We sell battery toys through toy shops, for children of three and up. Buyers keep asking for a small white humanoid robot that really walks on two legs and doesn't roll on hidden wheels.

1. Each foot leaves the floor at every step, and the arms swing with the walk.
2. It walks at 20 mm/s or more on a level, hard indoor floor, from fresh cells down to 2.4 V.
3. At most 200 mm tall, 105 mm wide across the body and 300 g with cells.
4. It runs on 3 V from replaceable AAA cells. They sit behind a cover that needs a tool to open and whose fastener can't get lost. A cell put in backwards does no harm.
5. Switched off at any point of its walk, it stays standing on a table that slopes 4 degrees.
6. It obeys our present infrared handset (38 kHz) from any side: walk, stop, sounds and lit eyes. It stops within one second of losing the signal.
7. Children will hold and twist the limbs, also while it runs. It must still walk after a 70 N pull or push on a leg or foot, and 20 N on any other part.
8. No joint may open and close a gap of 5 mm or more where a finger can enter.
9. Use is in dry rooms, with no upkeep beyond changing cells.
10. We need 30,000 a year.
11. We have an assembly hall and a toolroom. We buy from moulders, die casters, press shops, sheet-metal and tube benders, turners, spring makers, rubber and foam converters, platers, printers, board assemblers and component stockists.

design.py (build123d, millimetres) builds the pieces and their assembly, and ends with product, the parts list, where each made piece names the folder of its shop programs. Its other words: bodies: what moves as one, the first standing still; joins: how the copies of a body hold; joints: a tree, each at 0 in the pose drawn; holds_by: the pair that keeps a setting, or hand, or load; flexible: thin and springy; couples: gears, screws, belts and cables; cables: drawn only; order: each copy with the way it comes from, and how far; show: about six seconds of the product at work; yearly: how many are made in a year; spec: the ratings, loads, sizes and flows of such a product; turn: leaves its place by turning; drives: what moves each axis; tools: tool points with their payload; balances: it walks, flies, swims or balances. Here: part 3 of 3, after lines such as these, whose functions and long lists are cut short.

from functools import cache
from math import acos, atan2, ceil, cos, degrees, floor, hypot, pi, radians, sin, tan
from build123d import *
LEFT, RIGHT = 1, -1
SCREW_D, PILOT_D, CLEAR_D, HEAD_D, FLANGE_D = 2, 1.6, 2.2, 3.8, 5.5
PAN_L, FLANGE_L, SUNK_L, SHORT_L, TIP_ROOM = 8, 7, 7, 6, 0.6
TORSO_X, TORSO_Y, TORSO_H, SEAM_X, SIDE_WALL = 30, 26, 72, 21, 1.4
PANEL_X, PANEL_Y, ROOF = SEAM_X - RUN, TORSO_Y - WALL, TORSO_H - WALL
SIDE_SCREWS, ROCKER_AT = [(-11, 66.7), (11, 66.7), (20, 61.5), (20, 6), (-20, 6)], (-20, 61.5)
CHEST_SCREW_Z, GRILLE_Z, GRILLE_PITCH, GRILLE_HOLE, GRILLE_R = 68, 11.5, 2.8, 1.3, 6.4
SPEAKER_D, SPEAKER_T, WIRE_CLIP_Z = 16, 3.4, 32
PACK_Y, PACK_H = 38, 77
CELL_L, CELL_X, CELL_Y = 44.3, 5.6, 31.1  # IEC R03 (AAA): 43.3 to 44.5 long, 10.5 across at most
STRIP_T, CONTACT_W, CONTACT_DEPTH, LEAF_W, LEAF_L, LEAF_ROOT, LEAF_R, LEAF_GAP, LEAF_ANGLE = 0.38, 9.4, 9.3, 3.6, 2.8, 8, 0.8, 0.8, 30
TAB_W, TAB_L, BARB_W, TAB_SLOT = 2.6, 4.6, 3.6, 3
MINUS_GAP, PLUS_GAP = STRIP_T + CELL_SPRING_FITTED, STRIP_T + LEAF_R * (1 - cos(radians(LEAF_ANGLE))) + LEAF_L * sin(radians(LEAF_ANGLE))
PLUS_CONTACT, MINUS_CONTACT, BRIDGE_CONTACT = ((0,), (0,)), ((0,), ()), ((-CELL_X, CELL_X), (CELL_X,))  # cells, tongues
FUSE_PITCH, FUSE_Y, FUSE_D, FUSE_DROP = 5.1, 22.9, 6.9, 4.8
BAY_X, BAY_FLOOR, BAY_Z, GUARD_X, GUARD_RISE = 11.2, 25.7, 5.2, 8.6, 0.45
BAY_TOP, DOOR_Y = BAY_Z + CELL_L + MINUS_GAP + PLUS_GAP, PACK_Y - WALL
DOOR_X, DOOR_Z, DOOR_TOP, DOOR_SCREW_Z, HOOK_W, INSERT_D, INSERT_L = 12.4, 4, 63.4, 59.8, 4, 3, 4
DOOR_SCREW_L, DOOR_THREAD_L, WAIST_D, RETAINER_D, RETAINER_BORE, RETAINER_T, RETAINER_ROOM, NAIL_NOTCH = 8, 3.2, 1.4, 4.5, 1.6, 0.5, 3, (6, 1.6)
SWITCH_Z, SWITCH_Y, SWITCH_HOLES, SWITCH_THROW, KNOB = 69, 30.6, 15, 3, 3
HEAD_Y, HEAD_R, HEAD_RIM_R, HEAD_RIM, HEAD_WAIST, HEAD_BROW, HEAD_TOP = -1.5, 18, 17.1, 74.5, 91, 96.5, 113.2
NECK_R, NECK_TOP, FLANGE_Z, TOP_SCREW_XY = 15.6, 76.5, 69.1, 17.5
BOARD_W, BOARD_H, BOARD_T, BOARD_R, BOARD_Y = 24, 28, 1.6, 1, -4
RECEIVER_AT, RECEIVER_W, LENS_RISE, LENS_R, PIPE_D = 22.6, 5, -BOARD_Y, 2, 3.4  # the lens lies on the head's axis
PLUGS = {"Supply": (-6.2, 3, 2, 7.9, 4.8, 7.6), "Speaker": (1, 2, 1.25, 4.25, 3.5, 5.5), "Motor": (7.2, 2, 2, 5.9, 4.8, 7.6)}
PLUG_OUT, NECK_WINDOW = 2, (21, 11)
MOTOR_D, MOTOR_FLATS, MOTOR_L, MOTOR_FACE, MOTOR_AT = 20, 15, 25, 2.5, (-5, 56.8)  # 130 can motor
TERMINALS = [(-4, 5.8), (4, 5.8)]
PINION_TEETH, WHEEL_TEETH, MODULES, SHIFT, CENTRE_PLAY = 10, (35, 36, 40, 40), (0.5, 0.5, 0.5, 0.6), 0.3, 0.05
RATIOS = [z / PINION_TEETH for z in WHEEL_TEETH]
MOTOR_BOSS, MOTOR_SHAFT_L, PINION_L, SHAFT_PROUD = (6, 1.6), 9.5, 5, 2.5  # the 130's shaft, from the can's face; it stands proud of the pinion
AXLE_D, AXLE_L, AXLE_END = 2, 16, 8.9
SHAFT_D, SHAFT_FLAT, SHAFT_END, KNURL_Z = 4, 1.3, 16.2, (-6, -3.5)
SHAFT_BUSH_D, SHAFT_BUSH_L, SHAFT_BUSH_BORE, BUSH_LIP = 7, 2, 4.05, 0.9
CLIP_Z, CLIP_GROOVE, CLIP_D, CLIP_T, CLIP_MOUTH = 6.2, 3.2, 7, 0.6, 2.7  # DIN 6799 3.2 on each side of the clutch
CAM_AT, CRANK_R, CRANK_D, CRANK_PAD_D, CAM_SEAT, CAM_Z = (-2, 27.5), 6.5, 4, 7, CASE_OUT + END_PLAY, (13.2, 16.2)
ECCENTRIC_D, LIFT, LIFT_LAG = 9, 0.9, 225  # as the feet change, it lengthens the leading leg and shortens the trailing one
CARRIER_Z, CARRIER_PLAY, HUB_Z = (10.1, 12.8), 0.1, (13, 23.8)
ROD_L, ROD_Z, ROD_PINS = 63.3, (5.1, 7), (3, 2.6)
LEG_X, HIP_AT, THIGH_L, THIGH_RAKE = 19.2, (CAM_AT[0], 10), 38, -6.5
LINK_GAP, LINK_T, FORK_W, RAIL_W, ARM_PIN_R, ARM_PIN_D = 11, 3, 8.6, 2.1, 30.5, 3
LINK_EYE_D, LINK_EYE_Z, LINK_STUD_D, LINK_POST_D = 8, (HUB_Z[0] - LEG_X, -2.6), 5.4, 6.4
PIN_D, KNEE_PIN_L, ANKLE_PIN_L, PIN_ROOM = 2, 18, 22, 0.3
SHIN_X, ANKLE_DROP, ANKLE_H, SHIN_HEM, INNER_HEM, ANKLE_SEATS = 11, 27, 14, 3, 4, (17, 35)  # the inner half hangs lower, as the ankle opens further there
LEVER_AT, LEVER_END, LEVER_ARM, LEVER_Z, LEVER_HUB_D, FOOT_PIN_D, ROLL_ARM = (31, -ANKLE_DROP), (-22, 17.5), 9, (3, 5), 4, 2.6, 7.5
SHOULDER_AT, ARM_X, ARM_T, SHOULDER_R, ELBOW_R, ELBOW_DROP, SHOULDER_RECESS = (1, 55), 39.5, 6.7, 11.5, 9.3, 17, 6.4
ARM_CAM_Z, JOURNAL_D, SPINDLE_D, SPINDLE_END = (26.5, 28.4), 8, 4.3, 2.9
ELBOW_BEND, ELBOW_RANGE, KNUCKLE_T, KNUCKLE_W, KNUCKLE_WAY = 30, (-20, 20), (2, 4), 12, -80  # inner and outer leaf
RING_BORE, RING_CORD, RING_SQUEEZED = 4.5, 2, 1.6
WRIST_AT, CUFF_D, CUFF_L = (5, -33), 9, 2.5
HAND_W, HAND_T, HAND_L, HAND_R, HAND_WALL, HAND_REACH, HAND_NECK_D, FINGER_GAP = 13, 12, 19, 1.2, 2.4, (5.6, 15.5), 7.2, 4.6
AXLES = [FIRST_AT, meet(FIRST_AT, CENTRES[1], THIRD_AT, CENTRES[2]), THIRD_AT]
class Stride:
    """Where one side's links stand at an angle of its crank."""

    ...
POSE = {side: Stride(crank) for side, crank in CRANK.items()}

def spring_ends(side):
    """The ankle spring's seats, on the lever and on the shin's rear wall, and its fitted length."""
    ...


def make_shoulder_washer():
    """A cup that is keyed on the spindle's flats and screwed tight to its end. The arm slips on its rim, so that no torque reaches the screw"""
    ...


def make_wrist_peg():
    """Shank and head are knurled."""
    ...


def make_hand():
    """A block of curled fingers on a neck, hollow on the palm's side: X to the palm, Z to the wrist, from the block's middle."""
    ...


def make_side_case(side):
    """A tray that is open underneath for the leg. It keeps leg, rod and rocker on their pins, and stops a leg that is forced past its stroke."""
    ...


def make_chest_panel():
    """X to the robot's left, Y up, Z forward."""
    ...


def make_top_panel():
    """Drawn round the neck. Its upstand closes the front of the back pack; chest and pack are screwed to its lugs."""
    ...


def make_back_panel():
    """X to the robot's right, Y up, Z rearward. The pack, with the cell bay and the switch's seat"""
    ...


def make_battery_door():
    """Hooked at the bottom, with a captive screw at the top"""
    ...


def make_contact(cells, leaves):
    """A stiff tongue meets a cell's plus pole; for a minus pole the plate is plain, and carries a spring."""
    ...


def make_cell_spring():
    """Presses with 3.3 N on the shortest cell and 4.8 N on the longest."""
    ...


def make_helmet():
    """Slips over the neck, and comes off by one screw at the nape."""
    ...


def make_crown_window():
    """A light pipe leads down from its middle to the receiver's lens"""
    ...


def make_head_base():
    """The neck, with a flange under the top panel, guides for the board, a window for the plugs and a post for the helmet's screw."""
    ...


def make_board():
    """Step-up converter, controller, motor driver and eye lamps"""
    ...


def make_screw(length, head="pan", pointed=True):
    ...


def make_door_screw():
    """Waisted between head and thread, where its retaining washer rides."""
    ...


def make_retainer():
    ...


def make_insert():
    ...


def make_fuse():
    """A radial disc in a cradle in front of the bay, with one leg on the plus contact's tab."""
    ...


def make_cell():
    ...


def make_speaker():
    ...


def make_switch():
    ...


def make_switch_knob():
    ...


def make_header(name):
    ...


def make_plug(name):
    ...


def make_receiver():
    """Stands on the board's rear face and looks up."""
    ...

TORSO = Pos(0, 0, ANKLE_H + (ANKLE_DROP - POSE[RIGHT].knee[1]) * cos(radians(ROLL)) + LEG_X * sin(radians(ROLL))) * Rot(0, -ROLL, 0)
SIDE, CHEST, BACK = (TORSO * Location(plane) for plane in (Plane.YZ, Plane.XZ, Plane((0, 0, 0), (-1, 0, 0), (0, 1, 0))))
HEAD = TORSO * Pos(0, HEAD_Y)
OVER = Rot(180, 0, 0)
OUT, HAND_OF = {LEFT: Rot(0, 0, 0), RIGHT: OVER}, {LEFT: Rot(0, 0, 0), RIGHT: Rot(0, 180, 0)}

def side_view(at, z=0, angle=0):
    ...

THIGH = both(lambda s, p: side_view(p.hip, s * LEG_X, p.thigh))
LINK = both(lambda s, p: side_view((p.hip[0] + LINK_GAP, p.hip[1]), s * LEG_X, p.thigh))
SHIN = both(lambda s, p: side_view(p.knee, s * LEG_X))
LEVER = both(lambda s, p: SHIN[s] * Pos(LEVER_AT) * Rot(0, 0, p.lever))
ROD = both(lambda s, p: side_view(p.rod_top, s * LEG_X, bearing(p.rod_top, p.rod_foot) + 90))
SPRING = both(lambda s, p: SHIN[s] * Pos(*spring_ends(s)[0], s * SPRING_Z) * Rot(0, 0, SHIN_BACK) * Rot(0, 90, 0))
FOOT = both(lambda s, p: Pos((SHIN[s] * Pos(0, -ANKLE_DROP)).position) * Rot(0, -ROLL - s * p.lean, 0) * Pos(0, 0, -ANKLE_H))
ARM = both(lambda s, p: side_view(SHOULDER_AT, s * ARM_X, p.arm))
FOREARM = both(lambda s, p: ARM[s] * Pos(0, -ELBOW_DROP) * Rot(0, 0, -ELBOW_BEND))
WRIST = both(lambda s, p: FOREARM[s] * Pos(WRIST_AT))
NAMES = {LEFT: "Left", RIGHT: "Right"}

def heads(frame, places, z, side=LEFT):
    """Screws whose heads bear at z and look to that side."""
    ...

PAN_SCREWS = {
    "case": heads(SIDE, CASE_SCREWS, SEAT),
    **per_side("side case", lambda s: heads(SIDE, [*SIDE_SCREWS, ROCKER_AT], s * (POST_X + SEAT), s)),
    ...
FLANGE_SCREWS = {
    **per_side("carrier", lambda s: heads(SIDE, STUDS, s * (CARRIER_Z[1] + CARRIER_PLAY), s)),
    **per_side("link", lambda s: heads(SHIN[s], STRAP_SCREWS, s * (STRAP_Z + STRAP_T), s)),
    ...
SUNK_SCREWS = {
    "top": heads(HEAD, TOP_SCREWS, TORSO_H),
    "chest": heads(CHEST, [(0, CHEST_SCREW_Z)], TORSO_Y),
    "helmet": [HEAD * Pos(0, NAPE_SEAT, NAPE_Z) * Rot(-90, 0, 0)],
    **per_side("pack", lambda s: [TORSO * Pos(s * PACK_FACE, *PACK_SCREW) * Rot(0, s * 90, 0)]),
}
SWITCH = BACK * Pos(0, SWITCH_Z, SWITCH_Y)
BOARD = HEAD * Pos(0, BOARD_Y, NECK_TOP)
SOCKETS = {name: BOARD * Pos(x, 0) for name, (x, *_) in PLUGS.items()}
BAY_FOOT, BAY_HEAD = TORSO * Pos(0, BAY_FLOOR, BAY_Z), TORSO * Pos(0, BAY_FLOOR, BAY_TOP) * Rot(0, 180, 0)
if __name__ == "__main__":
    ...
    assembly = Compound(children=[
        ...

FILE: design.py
        *[place * HAND_OF[s] * make_shoulder_washer() for s, place in ARM.items()],  # Shoulder washer
        *[place * Rot(-90, 0, 0) * make_wrist_peg() for place in WRIST.values()],  # Wrist peg
        *[place * Pos(HAND_REACH[0], -CUFF_L - HAND_REACH[1]) * Rot(-90, 0, 0) * make_hand() for place in WRIST.values()],  # Hand
        SIDE * make_side_case(LEFT),  # Left side case-1
        SIDE * make_side_case(RIGHT),  # Right side case-1
        CHEST * make_chest_panel(),  # Chest panel-1
        CHEST * Pos(0, GRILLE_Z, PANEL_Y) * make_speaker(),  # Speaker-1
        HEAD * make_top_panel(),  # Top panel-1
        BACK * make_back_panel(),  # Back panel-1
        BACK * make_battery_door(),  # Battery door-1
        BACK * Pos(0, DOOR_SCREW_Z, DOOR_Y - RETAINER_ROOM) * make_insert(),  # Insert-1
        BACK * Pos(0, DOOR_SCREW_Z, DOOR_Y - RETAINER_ROOM) * make_retainer(),  # Retaining washer-1
        BACK * Pos(0, DOOR_SCREW_Z, PACK_Y) * make_door_screw(),  # Door screw-1
        BAY_FOOT * make_contact(*BRIDGE_CONTACT),  # Bridge contact-1
        BAY_HEAD * Pos(CELL_X, 0) * make_contact(*PLUS_CONTACT),  # Plus contact-1
        BAY_HEAD * Pos(-CELL_X, 0) * make_contact(*MINUS_CONTACT),  # Minus contact-1
        *[end * Pos(-CELL_X, CELL_Y - BAY_FLOOR, STRIP_T) * make_cell_spring() for end in (BAY_FOOT, BAY_HEAD)],  # Cell spring
        CHEST * Pos(-CELL_X, BAY_TOP - STRIP_T, -FUSE_Y) * make_fuse(),  # Fuse-1
        TORSO * Pos(-CELL_X, CELL_Y, BAY_Z + MINUS_GAP) * make_cell(),  # Cell-1
        TORSO * Pos(CELL_X, CELL_Y, BAY_TOP - MINUS_GAP) * OVER * make_cell(),  # Cell-2
        SWITCH * make_switch(),  # Switch-1
        SWITCH * Pos(SWITCH_THROW / 2, 0) * make_switch_knob(),  # Switch knob-1
        *[place * make_screw(SHORT_L) for place in heads(SWITCH, [(x * SWITCH_HOLES / 2, 0) for x in (1, -1)], -0.4, RIGHT)],  # Switch screw
        HEAD * make_head_base(),  # Head base-1
        HEAD * make_helmet(),  # Helmet-1
        HEAD * make_crown_window(),  # Crown window-1
        BOARD * Rot(90, 0, 0) * make_board(),  # Board-1
        BOARD * Pos(0, 0, RECEIVER_AT) * make_receiver(),  # Receiver-1
        SOCKETS["Supply"] * make_header("Supply"),  # Supply socket-1
        SOCKETS["Supply"] * make_plug("Supply"),  # Supply plug-1
        SOCKETS["Motor"] * make_header("Motor"),  # Motor socket-1
        SOCKETS["Motor"] * make_plug("Motor"),  # Motor plug-1
        SOCKETS["Speaker"] * make_header("Speaker"),  # Speaker socket-1
        SOCKETS["Speaker"] * make_plug("Speaker"),  # Speaker plug-1
        *[place * make_screw(PAN_L) for places in PAN_SCREWS.values() for place in places],  # Pan screw
        *[place * make_screw(FLANGE_L, "flange") for places in FLANGE_SCREWS.values() for place in places],  # Flange screw
        *[place * make_screw(SUNK_L, "countersunk") for places in SUNK_SCREWS.values() for place in places],  # Countersunk screw
    ])


def copies(name, groups):
    """The copies of a screw, by the place that they serve."""
    numbers = iter(range(1, 1 + sum(map(len, groups.values()))))
    return {key: [f"{name}-{next(numbers)}" for _ in places] for key, places in groups.items()}


def point(frame, *at):
    return list((frame * Pos(*at)).position)


def way(frame, *direction):
    return list((Location(orientation=frame.orientation) * Pos(*direction)).position)


PAN, FLANGE, SUNK = copies("Pan screw", PAN_SCREWS), copies("Flange screw", FLANGE_SCREWS), copies("Countersunk screw", SUNK_SCREWS)
ACROSS, REARWARD, UP = way(TORSO, 1, 0, 0), way(TORSO, 0, 1, 0), way(TORSO, 0, 0, 1)
WHITE, BLACK = "white plastic", "black plastic"


def made(material, finish, *names, **more):
    return {name: {"folder": name.lower().replace(" ", "_"), "material": material, "finish": finish, **more} for name in names}


def pairs(*names):
    return [f"{hand} {name}" for name in names for hand in NAMES.values()]


def screw(name, finish, length, start=0, pitch=-0.9):
    return {"bought": name, "material": "steel", "finish": finish, "grams": 0.2, "threads": [{"male": True, "d": SCREW_D, "pitch": pitch, "from": [0, 0, start], "to": [0, 0, -length]}]}

def one_side(side):
    """The bodies, joints and steps of one leg and one arm."""
    S, s, n, pose = NAMES[side], NAMES[side].lower(), 1 if side == LEFT else 2, POSE[side]
    out, inward = way(TORSO, side, 0, 0), way(TORSO, -side, 0, 0)
    own = lambda *names: [f"{S} {name}-1" for name in names]
    shared = lambda *names: [f"{name}-{n}" for name in names]
    hinge = lambda name, on, moves, at, axis=ACROSS, **more: {"name": f"{s} {name}", "type": "hinge", "on": on, "moves": f"{s} {moves}", "at": at, "axis": axis, **more}
    # The linked joints' ranges are the cams' strokes, rounded outward to whole degrees
    travel = lambda angle: [whole(limit(angle(Stride(a)) for a in range(360)) - angle(pose)) for whole, limit in ((floor, min), (ceil, max))]
    bodies = {
        "carrier": own("carrier"),
        "rocker": own("rocker"),
        "thigh": own("leg link", "outer thigh", "inner thigh") + shared("Knee bush") + PAN[f"{S} thigh"],
        "parallel link": own("parallel link"),
        "shin": own("outer shin", "inner shin") + shared("Knee pin", "Link strap") + PAN[f"{S} shin"] + FLANGE[f"{S} link"],
        "ankle rod": own("ankle rod"),
        "ankle lever": own("ankle lever") + FLANGE[f"{S} lever"],
        "foot": own("ankle bracket") + shared("Ankle pin", "Foot top", "Sole", "Sole pad") + FLANGE[f"{S} foot"],
        "arm cam": shared("Arm cam", "Shoulder ring", "Shoulder washer") + FLANGE[f"{S} shoulder"],
        "upper arm": own("outer upper arm", "inner upper arm") + shared("Elbow ring") + PAN[f"{S} elbow"],
        "forearm": own("outer forearm", "inner forearm") + shared("Wrist peg", "Hand") + PAN[f"{S} forearm"],
    }
    joints = [
        {"name": f"{s} hip lift", "type": "slide", "on": "torso", "moves": f"{s} carrier", "at": point(side_view(pose.hip), 0, 0, side * CARRIER_Z[1]), "axis": UP,
         "range": [HIP_AT[1] + end - pose.hip[1] for end in (-LIFT, LIFT)]},
        hinge("hip", f"{s} carrier", "thigh", point(THIGH[side], 0, 0, 0), range=travel(lambda p: p.thigh)),
        hinge("knee", f"{s} thigh", "shin", point(SHIN[side], 0, 0, 0), range=travel(lambda p: -p.thigh)),
        hinge("ankle", f"{s} shin", "foot", point(SHIN[side], sum(ANKLE_SEATS) / 2, -ANKLE_DROP), REARWARD, range=travel(lambda p: -side * p.lean)),
        hinge("link pivot", f"{s} carrier", "parallel link", point(LINK[side], 0, 0, 0)),
        hinge("rocker", "torso", "rocker", point(side_view(ROCKER_AT), 0, 0, side * CAM_Z[0])),
        hinge("rod pivot", f"{s} rocker", "ankle rod", point(ROD[side], 0, 0, side * ROD_Z[1])),
        hinge("lever pivot", f"{s} shin", "ankle lever", point(LEVER[side], 0, 0, side * ROLL_ARM)),
        hinge("shoulder", "torso", "arm cam", point(side_view(SHOULDER_AT), 0, 0, side * TORSO_X), range=travel(lambda p: p.arm)),
        hinge("shoulder slip", f"{s} arm cam", "upper arm", point(ARM[side], 0, 0, 0), holds_by=[f"Shoulder ring-{n}", f"{S} inner upper arm-1"]),
        hinge("elbow", f"{s} upper arm", "forearm", point(FOREARM[side], 0, 0, 0), range=list(ELBOW_RANGE), holds_by=[f"Elbow ring-{n}", f"{S} inner forearm-1"]),
    ]
    slot = lambda first, second, at, along, axis=ACROSS: {"between": [first, second], "type": "slot", "at": at, "axis": axis, "along": along}
    loops = [
        slot(f"{s} carrier", "camshaft", point(side_view(CAM_AT, side * CARRIER_Z[1], pose.crank - LIFT_LAG), -LIFT, 0), REARWARD),
        slot(f"{s} thigh", "camshaft", point(SIDE, *pose.pin, side * LEG_X), way(side_view(pose.hip, 0, pose.fork), 1, 0, 0)),
        slot(f"{s} rocker", "camshaft", point(SIDE, *pose.rim, side * sum(CAM_Z) / 2), way(side_view(ROCKER_AT, 0, pose.rocker), 1, 0, 0)),
        {"between": [f"{s} parallel link", f"{s} shin"], "at": point(SHIN[side], LINK_GAP, 0, side * sum(LINK_EYE_Z) / 2), "axis": ACROSS},
        {"between": [f"{s} ankle rod", f"{s} ankle lever"], "at": point(LEVER[side], *LEVER_END, side * ROD_Z[1]), "axis": ACROSS},
        slot(f"{s} foot", f"{s} ankle lever", point(LEVER[side], -LEVER_ARM, 0, side * ROLL_ARM), way(FOOT[side], *Vector(side * LEVER_ARM, ROLL_ARM, 0).normalized())),
        slot(f"{s} arm cam", f"{s} thigh", point(SIDE, *pose.arm_pin, side * ARM_CAM_Z[1]), way(ARM[side], 0, 1, 0)),
    ]
    put = lambda names, come, far=30: {"put": names, "from": come, "travel": far}
    foot = {"group": f"{s} foot", "steps": [
        {"put": shared("Foot top")}, put(shared("Sole"), [0, 0, -1]), put(shared("Sole pad"), [0, 0, -1]), put(own("ankle bracket"), [0, 0, 1]), put(FLANGE[f"{S} foot"], [0, 0, 1]),
        put(own("ankle lever"), inward), put(shared("Ankle pin"), REARWARD)]}
    thigh = {"group": f"{s} thigh", "steps": [{"put": own("leg link")}, put(shared("Knee bush"), out), put(own("inner thigh"), inward)]}
    leg = {"group": f"{s} leg", "steps": [
        {"put": own("inner shin")}, put(shared("Knee pin"), out), thigh, put([f"@{s} thigh"], out), put(own("parallel link"), out), put(shared("Link strap"), out), put(FLANGE[f"{S} link"], out),
        foot, put([f"@{s} foot"], out, 50), put(own("ankle rod"), out), {"put": own("ankle spring"), "from": out, "travel": 30},
        put(own("outer thigh"), out), put(own("outer shin"), out), put(FLANGE[f"{S} lever"], out), put(PAN[f"{S} shin"], inward), put(PAN[f"{S} thigh"], inward)]}
    forearm = {"group": f"{s} forearm", "steps": [
        {"put": own("outer forearm")}, put(shared("Wrist peg"), inward), put(own("inner forearm"), inward), put(PAN[f"{S} forearm"], inward), put(shared("Hand"), way(WRIST[side], 0, -1, 0))]}
    arm = {"group": f"{s} arm", "steps": [
        {"put": own("outer upper arm")}, forearm, put([f"@{s} forearm"], inward), put(shared("Elbow ring"), inward), put(own("inner upper arm"), inward), put(PAN[f"{S} elbow"], inward)]}
    return {
        "bodies": {f"{s} {name}": members for name, members in bodies.items()}, "joints": joints, "loops": loops,
        "springs": [{"copy": f"{S} ankle spring-1", "from": [f"{s} ankle lever", point(SPRING[side], 0, 0, 0)], "to": [f"{s} shin", point(SPRING[side], 0, 0, spring_ends(side)[2])]}],
        "stops": [{"joint": f"{s} elbow", "at": end, "between": own("outer forearm", "outer upper arm")} for end in ELBOW_RANGE],
        "joins": [[f"{S} cam-1", "Camshaft-1", "press"], [f"Camshaft bush-{n}", f"{S} case half-1", "press"], [f"Knee bush-{n}", f"{S} leg link-1", "press"],
                  [f"Ankle pin-{n}", f"{S} ankle bracket-1", "press"], [f"Clip-{n}", "Camshaft-1", "snap"], [*shared("Sole pad", "Sole"), "glue"], [*shared("Hand", "Wrist peg"), "press"]],
        "cams": [put(own("carrier"), out), put(FLANGE[f"{S} carrier"], out), put(own("cam"), out)],
        # The torso lies on its other side; each piece is dropped on its post in view, and the side case closes over them
        "limbs": [put(own("rocker"), out), leg, put([f"@{s} leg"], out, 60), put(shared("Arm cam"), out), put(own("side case"), out), put(PAN[f"{S} side case"], out)],
        "arms": [put(shared("Shoulder ring"), out), arm, put([f"@{s} arm"], out), put(shared("Shoulder washer"), out), put(FLANGE[f"{S} shoulder"], out)],
    }


def lead(colour, *points):
    """A 28 AWG wire through (x, y, z, direction) in the torso."""
    return {"d": 1, "finish": f"{colour} plastic", "through": [["torso", point(TORSO, *p[:3]), way(TORSO, *p[3])] for p in points]}


def plug_pin(name, number):
    x, ways, pitch, _, high, _ = PLUGS[name]
    return x + ((ways + 1) / 2 - number) * pitch, HEAD_Y + BOARD_Y + high / 2 - 0.15, NECK_TOP - PLUG_OUT, (0, 0, -1)


RUN_Z, TAB_AT, LUG_AT = 67.7, (BAY_FLOOR - TAB_L + 0.8, BAY_TOP + 0.4), (SWITCH_Y - 7.4, SWITCH_Z - 0.6)
BRUSHES = [(MOTOR_FACE - MOTOR_L - 2.4, MOTOR_AT[0] + y, MOTOR_AT[1] + z + 0.5) for y, z in TERMINALS]
SIDES = [one_side(side) for side in (LEFT, RIGHT)]
both_sides = lambda key: SIDES[0][key] + SIDES[1][key]
LEFTWARD, RIGHTWARD, FORWARD, DOWN = ACROSS, way(TORSO, -1, 0, 0), way(TORSO, 0, -1, 0), way(TORSO, 0, 0, -1)
GEARS = ["motor shaft", "first gear", "second gear", "third gear", "camshaft"]
MESHES = [["Pinion-1", "First gear-1"], ["First gear-1", "Second gear-1"], ["Second gear-1", "Third gear-1"], ["Third gear-1", "Output gear-1"]]
MOTOR = f"DC can motor 130, knurled shaft {AXLE_D} x {MOTOR_SHAFT_L} from the can's face, 3 V, 6500 rpm, 0.7 mN m, 0.35 A, stall 1.1 A"
SLIDE_SWITCH = "slide switch with ears, one pole, 1.5 A 12 V"

product = {
    "name": "Cam-driven walking robot",
    "yearly": 30000,
    "pieces": {
        **made("ABS", WHITE, *pairs("side case", "outer thigh", "inner thigh", "outer shin", "inner shin", "outer upper arm", "inner upper arm", "outer forearm", "inner forearm"),
               "Chest panel", "Top panel", "Back panel", "Battery door", "Head base", "Helmet", "Hand", "Foot top", "Sole"),
        **made("ABS", BLACK, *pairs("case half")),
        **made("PA6-GF30", BLACK, *pairs("carrier")),
        **made("acetal (POM)", BLACK, *pairs("rocker", "leg link", "parallel link", "ankle rod", "ankle lever")),
        **made("acetal (POM)", WHITE, *pairs("cam"), "Arm cam", "Shoulder washer", "First gear", "Third gear", "Clutch disc"),
        **made("PA6", WHITE, "Second gear", "Output gear"),
        **made("PC", "#17141c plastic", "Crown window"),
        **made("steel C45", "steel", "Camshaft"),
        **made("galvanised steel DX51D", "zinc steel", "Link strap"),
        **made("spring steel", "steel", "Clutch spring", *pairs("ankle spring")),
        **made("spring steel", "nickel", "Cell spring"),
        **made("brass C260", "brass", "Knee bush", "Wrist peg", *pairs("ankle bracket")),  # unleaded, as a child can touch them
        **made("phosphor bronze", "nickel", "Bridge contact", "Plus contact", "Minus contact"),
        **made("rubber CR", "grey rubber", "Sole pad"),
        **made("FR4", BLACK, "Board"),
        "Motor": {"bought": MOTOR, "material": "steel", "finish": "zinc steel", "grams": 16},
        "Motor shaft": {"bought": MOTOR, "material": "steel", "finish": "steel", "grams": 0.9},
        "Pinion": {"bought": f"motor pinion, {PINION_TEETH} teeth, module {MODULES[0]}, {PINION_L} long, for a {AXLE_D} mm shaft", "material": "PA6", "finish": WHITE, "grams": 0.1},
        "Camshaft bush": {"bought": f"oiled sintered bush {SHAFT_D} x {SHAFT_BUSH_D} x {SHAFT_BUSH_L}", "material": "sintered bronze", "finish": "bronze", "grams": 0.3},
        "Gear axle": {"bought": f"ISO2338 2x{AXLE_L}"},
        "Knee pin": {"bought": f"ISO2338 2x{KNEE_PIN_L}"},
        "Ankle pin": {"bought": f"ISO2338 2x{ANKLE_PIN_L}"},
        "Washer": {"bought": f"ISO7089 M{SHAFT_D}"},
        "Clip": {"bought": f"DIN6799 {CLIP_GROOVE}"},
        "Elbow ring": {"bought": f"ORING {RING_BORE}x{RING_CORD}"},
        "Shoulder ring": {"bought": f"ORING {RING_BORE}x{RING_CORD}"},
        "Insert": {"bought": f"INSERT M{SCREW_D}x{INSERT_L}"},
        "Cell": {"bought": "CELL AAA"},
        "Fuse": {"bought": "resettable fuse, radial, 0.75 A 6 V", "material": "copper", "finish": "yellow plastic", "grams": 0.4},
        "Speaker": {"bought": "speaker 16 mm, 32 ohm 0.25 W", "material": "steel", "finish": BLACK, "grams": 1.5},
        "Switch": {"bought": SLIDE_SWITCH, "material": "steel", "finish": "zinc steel", "grams": 0.9},
        "Switch knob": {"bought": SLIDE_SWITCH, "material": "PA6", "finish": BLACK, "grams": 0.1},
        **{f"{name} {part}": {"bought": f"{series} {part} {number}, {amps} A", "material": "PA6", "finish": WHITE, "grams": 0.15}
           for name, series, amps, *numbers in (("Supply", "JST PH", 2, "S3B-PH-K", "PHR-3"), ("Motor", "JST PH", 2, "S2B-PH-K", "PHR-2"), ("Speaker", "Molex PicoBlade", 1, "53048-0210", "51021-0200"))
           for part, number in zip(("socket", "plug"), numbers)},
        "Receiver": {"bought": "infrared receiver TSOP38238, 38 kHz, 2.5 to 5.5 V", "material": "PC", "finish": BLACK, "grams": 0.3},
        "Retaining washer": {"bought": f"nylon retaining washer for M{SCREW_D}", "material": "PA6", "finish": WHITE, "grams": 0.01, "flexible": True},
        # Tapping screws form their own threads, whose grip locks them
        "Pan screw": {"bought": f"TAPPING {SCREW_D}x{PAN_L}", "finish": "steel"},
        "Switch screw": {"bought": f"TAPPING {SCREW_D}x{SHORT_L}"},
        "Flange screw": screw(f"flange-head tapping screw {SCREW_D} x {FLANGE_L}, cross recess", "steel", FLANGE_L),
        "Countersunk screw": screw(f"countersunk tapping screw {SCREW_D} x {SUNK_L}, cross recess", "blackened steel", SUNK_L, -1),
        "Door screw": screw(f"captive countersunk screw M{SCREW_D} x {DOOR_SCREW_L}, waisted, cross recess", "blackened steel", DOOR_SCREW_L, DOOR_THREAD_L - DOOR_SCREW_L, 0.4),
    },
    "bodies": {
        "torso": ["Right case half-1"],
        "camshaft": ["Camshaft-1", "Clutch disc-1", "Output gear-1", "Clutch spring-1", "Washer-1", "Clip-1", "Clip-2", "Left cam-1", "Right cam-1"],
        "third gear": ["Third gear-1"], "second gear": ["Second gear-1"], "first gear": ["First gear-1"], "motor shaft": ["Motor shaft-1", "Pinion-1"],
        "switch knob": ["Switch knob-1"],
        **SIDES[0]["bodies"], **SIDES[1]["bodies"],
    },
    "joins": [
        ["Pinion-1", "Motor shaft-1", "press"], ["Clutch disc-1", "Camshaft-1", "press"],
        ["Crown window-1", "Helmet-1", "glue"], ["Speaker-1", "Chest panel-1", "glue"], ["Receiver-1", "Board-1", "solder"],
        *[[f"{name} socket-1", "Board-1", "solder"] for name in PLUGS],
        *[[f"{name} plug-1", f"{name} socket-1", "press"] for name in PLUGS],  # each holds by its contacts and detent, and pulls out by hand
        ["Retaining washer-1", "Door screw-1", "snap"],
        ["Insert-1", "Back panel-1", "press"],  # melted in
        *[[f"{name} contact-1", "Back panel-1", "snap"] for name in ("Bridge", "Plus", "Minus")],
        ["Cell spring-1", "Bridge contact-1", "solder"], ["Cell spring-2", "Minus contact-1", "solder"], ["Fuse-1", "Plus contact-1", "solder"],
        *both_sides("joins"),
    ],
    "joints": [
        *[{"name": name, "type": "hinge", "on": "torso", "moves": name, "at": point(SIDE, *at), "axis": ACROSS} for name, at in zip(GEARS[::-1], [CAM_AT, *AXLES[::-1], MOTOR_AT])],
        {"name": "switch", "type": "slide", "on": "torso", "moves": "switch knob", "at": point(SWITCH, 0, 0, 0), "axis": LEFTWARD, "range": [0, SWITCH_THROW], "holds_by": ["Switch-1", "Switch knob-1"]},
        *both_sides("joints"),
    ],
    "couples": [{"follows": GEARS[k], "drive": GEARS[k + 1], "ratio": -RATIOS[k], "between": MESHES[k]} for k in (3, 2, 1, 0)],
    **{key: both_sides(key) for key in ("loops", "springs", "stops")},
    # Walking asks up to 50 mN m, and the clutch sets the peak. The cams make 29 to 42 turns a minute from 2.4 to 3.2 V, of about 46 mm each.
    "drives": [{"joint": "camshaft", "by": ["Motor-1", "Motor shaft-1"], "rated": 0.085, "peak": 0.12, "speed": 195}],
    "tools": [{"on": f"Hand-{n}", "at": point(WRIST[side], HAND_REACH[0], -CUFF_L - HAND_REACH[1]), "payload_kg": 0} for n, side in ((1, LEFT), (2, RIGHT))],
    # It walks by shifting its weight. With both soles down it stands on a slope of 9 to 10 degrees; stopped in mid-step, on about 5.
    "balances": True,
    # Cell rail: 3 V from two AAA cells, through the 0.75 A resettable fuse on the plus contact and the slide switch (the only stop) to way 3 of the supply plug; way 1 returns.
    # Motor: 0.25 A walking, 0.5 A when the clutch slips, 0.85 A at the start, from the board's 1.8 A driver by the motor plug. Speaker: 70 mA from a transistor by the speaker plug.
    # Logic rail: 3.3 V, 20 mA, from a step-up converter that works down to 0.7 V, for the controller, the driver's logic, the eye lamps and the receiver. No wire crosses a joint.
    # Motor, chest and back are each wired and tried aside. Their plugs hang out of the neck on 30 mm of slack until the board goes in; the leads are drawn taut
    "cables": [
        lead("blue", plug_pin("Motor", 2), (1, -5, RUN_Z, (-1, -0.1, 0)), (-11, -5, RUN_Z, (-1, 0, 0)), (-20, -5, RUN_Z, (-1, -0.2, 0)), (*BRUSHES[0], (0, -0.6, -0.8))),
        lead("green", plug_pin("Motor", 1), (2, 0, RUN_Z - 1, (-1, 0.1, 0)), (-10, 1, RUN_Z, (-1, 0, 0)), (-20, 0.5, RUN_Z, (-1, -0.1, 0)), (*BRUSHES[1], (0, -0.2, -1))),
        *[lead("yellow", plug_pin("Speaker", number), (x * 0.7, -10, RUN_Z + 0.6, (0, -1, -0.2)), (x, -15, RUN_Z - 0.4, (0, -1, -0.3)), (x, -23, 55, (0, 0, -1)), *((x / 8, -23.6, WIRE_CLIP_Z + z, (0, 0, -1)) for z in (3, -3)),
               (x, -21.6, GRILLE_Z + 8, (0, 0, -1)), (x, -22, GRILLE_Z + 4, (0, -0.2, -1))) for number, x in ((2, -4.5), (1, 4.5))],
        lead("red", plug_pin("Supply", 3), (-6, 6, RUN_Z + 0.5, (0.4, 1, -0.1)), (1.5, 16, RUN_Z, (0.4, 1, 0)), (3, *LUG_AT, (0, 1, 0))),
        lead("black", plug_pin("Supply", 1), (0, 6, RUN_Z - 0.5, (0.5, 1, -0.3)), (CELL_X, 17, 63, (0, 0.7, -0.7)), (CELL_X, *TAB_AT, (0, 0.2, -1))),
        lead("red", (FUSE_PITCH - CELL_X, FUSE_Y, BAY_TOP + 1, (0, 0, 1)), (-0.3, 21, 63, (0, 0, 1)), (0, *LUG_AT, (0, 0.6, 1))),
    ],
    "order": [
        {"put": ["Right case half-1"]},
        {"put": ["Camshaft bush-2"], "from": RIGHTWARD, "travel": 15},
        {"group": "lid", "steps": [{"put": ["Left case half-1"]}, {"put": ["Camshaft bush-1"], "from": LEFTWARD, "travel": 15}]},
        {"group": "motor", "steps": [{"put": ["Motor-1", "Motor shaft-1"]}, {"put": ["Pinion-1"], "from": LEFTWARD, "travel": 15}]},
        {"put": ["@motor"], "from": LEFTWARD, "travel": 45},
        {"put": ["Gear axle-1", "Gear axle-2", "Gear axle-3"], "from": LEFTWARD, "travel": 30},
        {"group": "camshaft", "steps": [
            {"put": ["Camshaft-1"]}, {"put": ["Clip-2"], "from": FORWARD, "travel": 15},
            *[{"put": [name], "from": LEFTWARD, "travel": 25} for name in ("Clutch disc-1", "Output gear-1", "Clutch spring-1", "Washer-1")], {"put": ["Clip-1"], "from": FORWARD, "travel": 15}]},
        *[{"put": [name], "from": LEFTWARD, "travel": 40} for name in ("@camshaft", "Third gear-1", "Second gear-1", "First gear-1", "@lid")],
        {"put": PAN["case"], "from": LEFTWARD, "travel": 30},
        *both_sides("cams"),
        {"group": "top", "steps": [{"put": ["Head base-1"]}, {"put": ["Top panel-1"], "from": UP, "travel": 45}, {"put": SUNK["top"], "from": UP, "travel": 15}]},
        {"put": ["@top"], "from": UP, "travel": 30},
        {"group": "chest", "steps": [{"put": ["Chest panel-1"]}, {"put": ["Speaker-1"], "from": REARWARD, "travel": 15}]},
        {"put": ["@chest"], "from": FORWARD, "travel": 30},
        {"put": SUNK["chest"], "from": FORWARD, "travel": 15},
        *[{"group": f"{name.lower()} contact", "steps": [{"put": [f"{name} contact-1"]}, {"put": [f"Cell spring-{n}"], "from": come, "travel": 15}]} for name, n, come in (("Bridge", 1, UP), ("Minus", 2, DOWN))],
        {"group": "back", "steps": [
            {"put": ["Back panel-1"]}, *[{"put": [name], "from": REARWARD, "travel": 25} for name in ("Insert-1", "@bridge contact", "Plus contact-1", "@minus contact")],
            {"put": ["Fuse-1"], "from": FORWARD, "travel": 15},
            {"put": ["Switch-1", "Switch knob-1"], "from": FORWARD, "travel": 25}, {"put": ["Switch screw-1", "Switch screw-2"], "from": FORWARD, "travel": 20}]},
        {"put": ["@back"], "from": REARWARD, "travel": 30},
        {"put": SUNK["Left pack"], "from": LEFTWARD, "travel": 15},
        {"put": SUNK["Right pack"], "from": RIGHTWARD, "travel": 15},
        *both_sides("limbs"),
        *both_sides("arms"),
        {"group": "board", "steps": [{"put": ["Board-1"]}, {"put": ["Receiver-1", *(f"{name} socket-1" for name in PLUGS)], "from": REARWARD, "travel": 15},
                                     {"put": [f"{name} plug-1" for name in PLUGS], "from": DOWN, "travel": 15}]},
        {"put": ["@board"], "from": UP, "travel": 30},
        {"group": "helmet", "steps": [{"put": ["Helmet-1"]}, {"put": ["Crown window-1"], "from": DOWN, "travel": 45}]},
        {"put": ["@helmet"], "from": UP, "travel": 40},
        {"put": SUNK["helmet"], "from": REARWARD, "travel": 15},
        {"put": ["Cell-1", "Cell-2", "Retaining washer-1"], "from": REARWARD, "travel": 25},
        {"put": ["Battery door-1"], "turn": {"at": point(BACK, 0, DOOR_Z, DOOR_Y), "axis": ACROSS, "angle": -20}, "from": way(TORSO, 0, sin(radians(20)), cos(radians(20))), "travel": 15},
        {"put": ["Door screw-1"], "from": REARWARD, "travel": 15},  # its thread winds through the retaining washer, which from then on keeps it in the door
    ],
    "show": [{"move": {"switch": SWITCH_THROW, "left elbow": -10, "right elbow": -10}, "seconds": 0.5}, {"light": True, "seconds": 0.2}, {"move": {"camshaft": 1080}, "seconds": 5, "steady": True}],
    "spec": {"size": [None, None, 180], "grams": 250, "volts": 3},
}
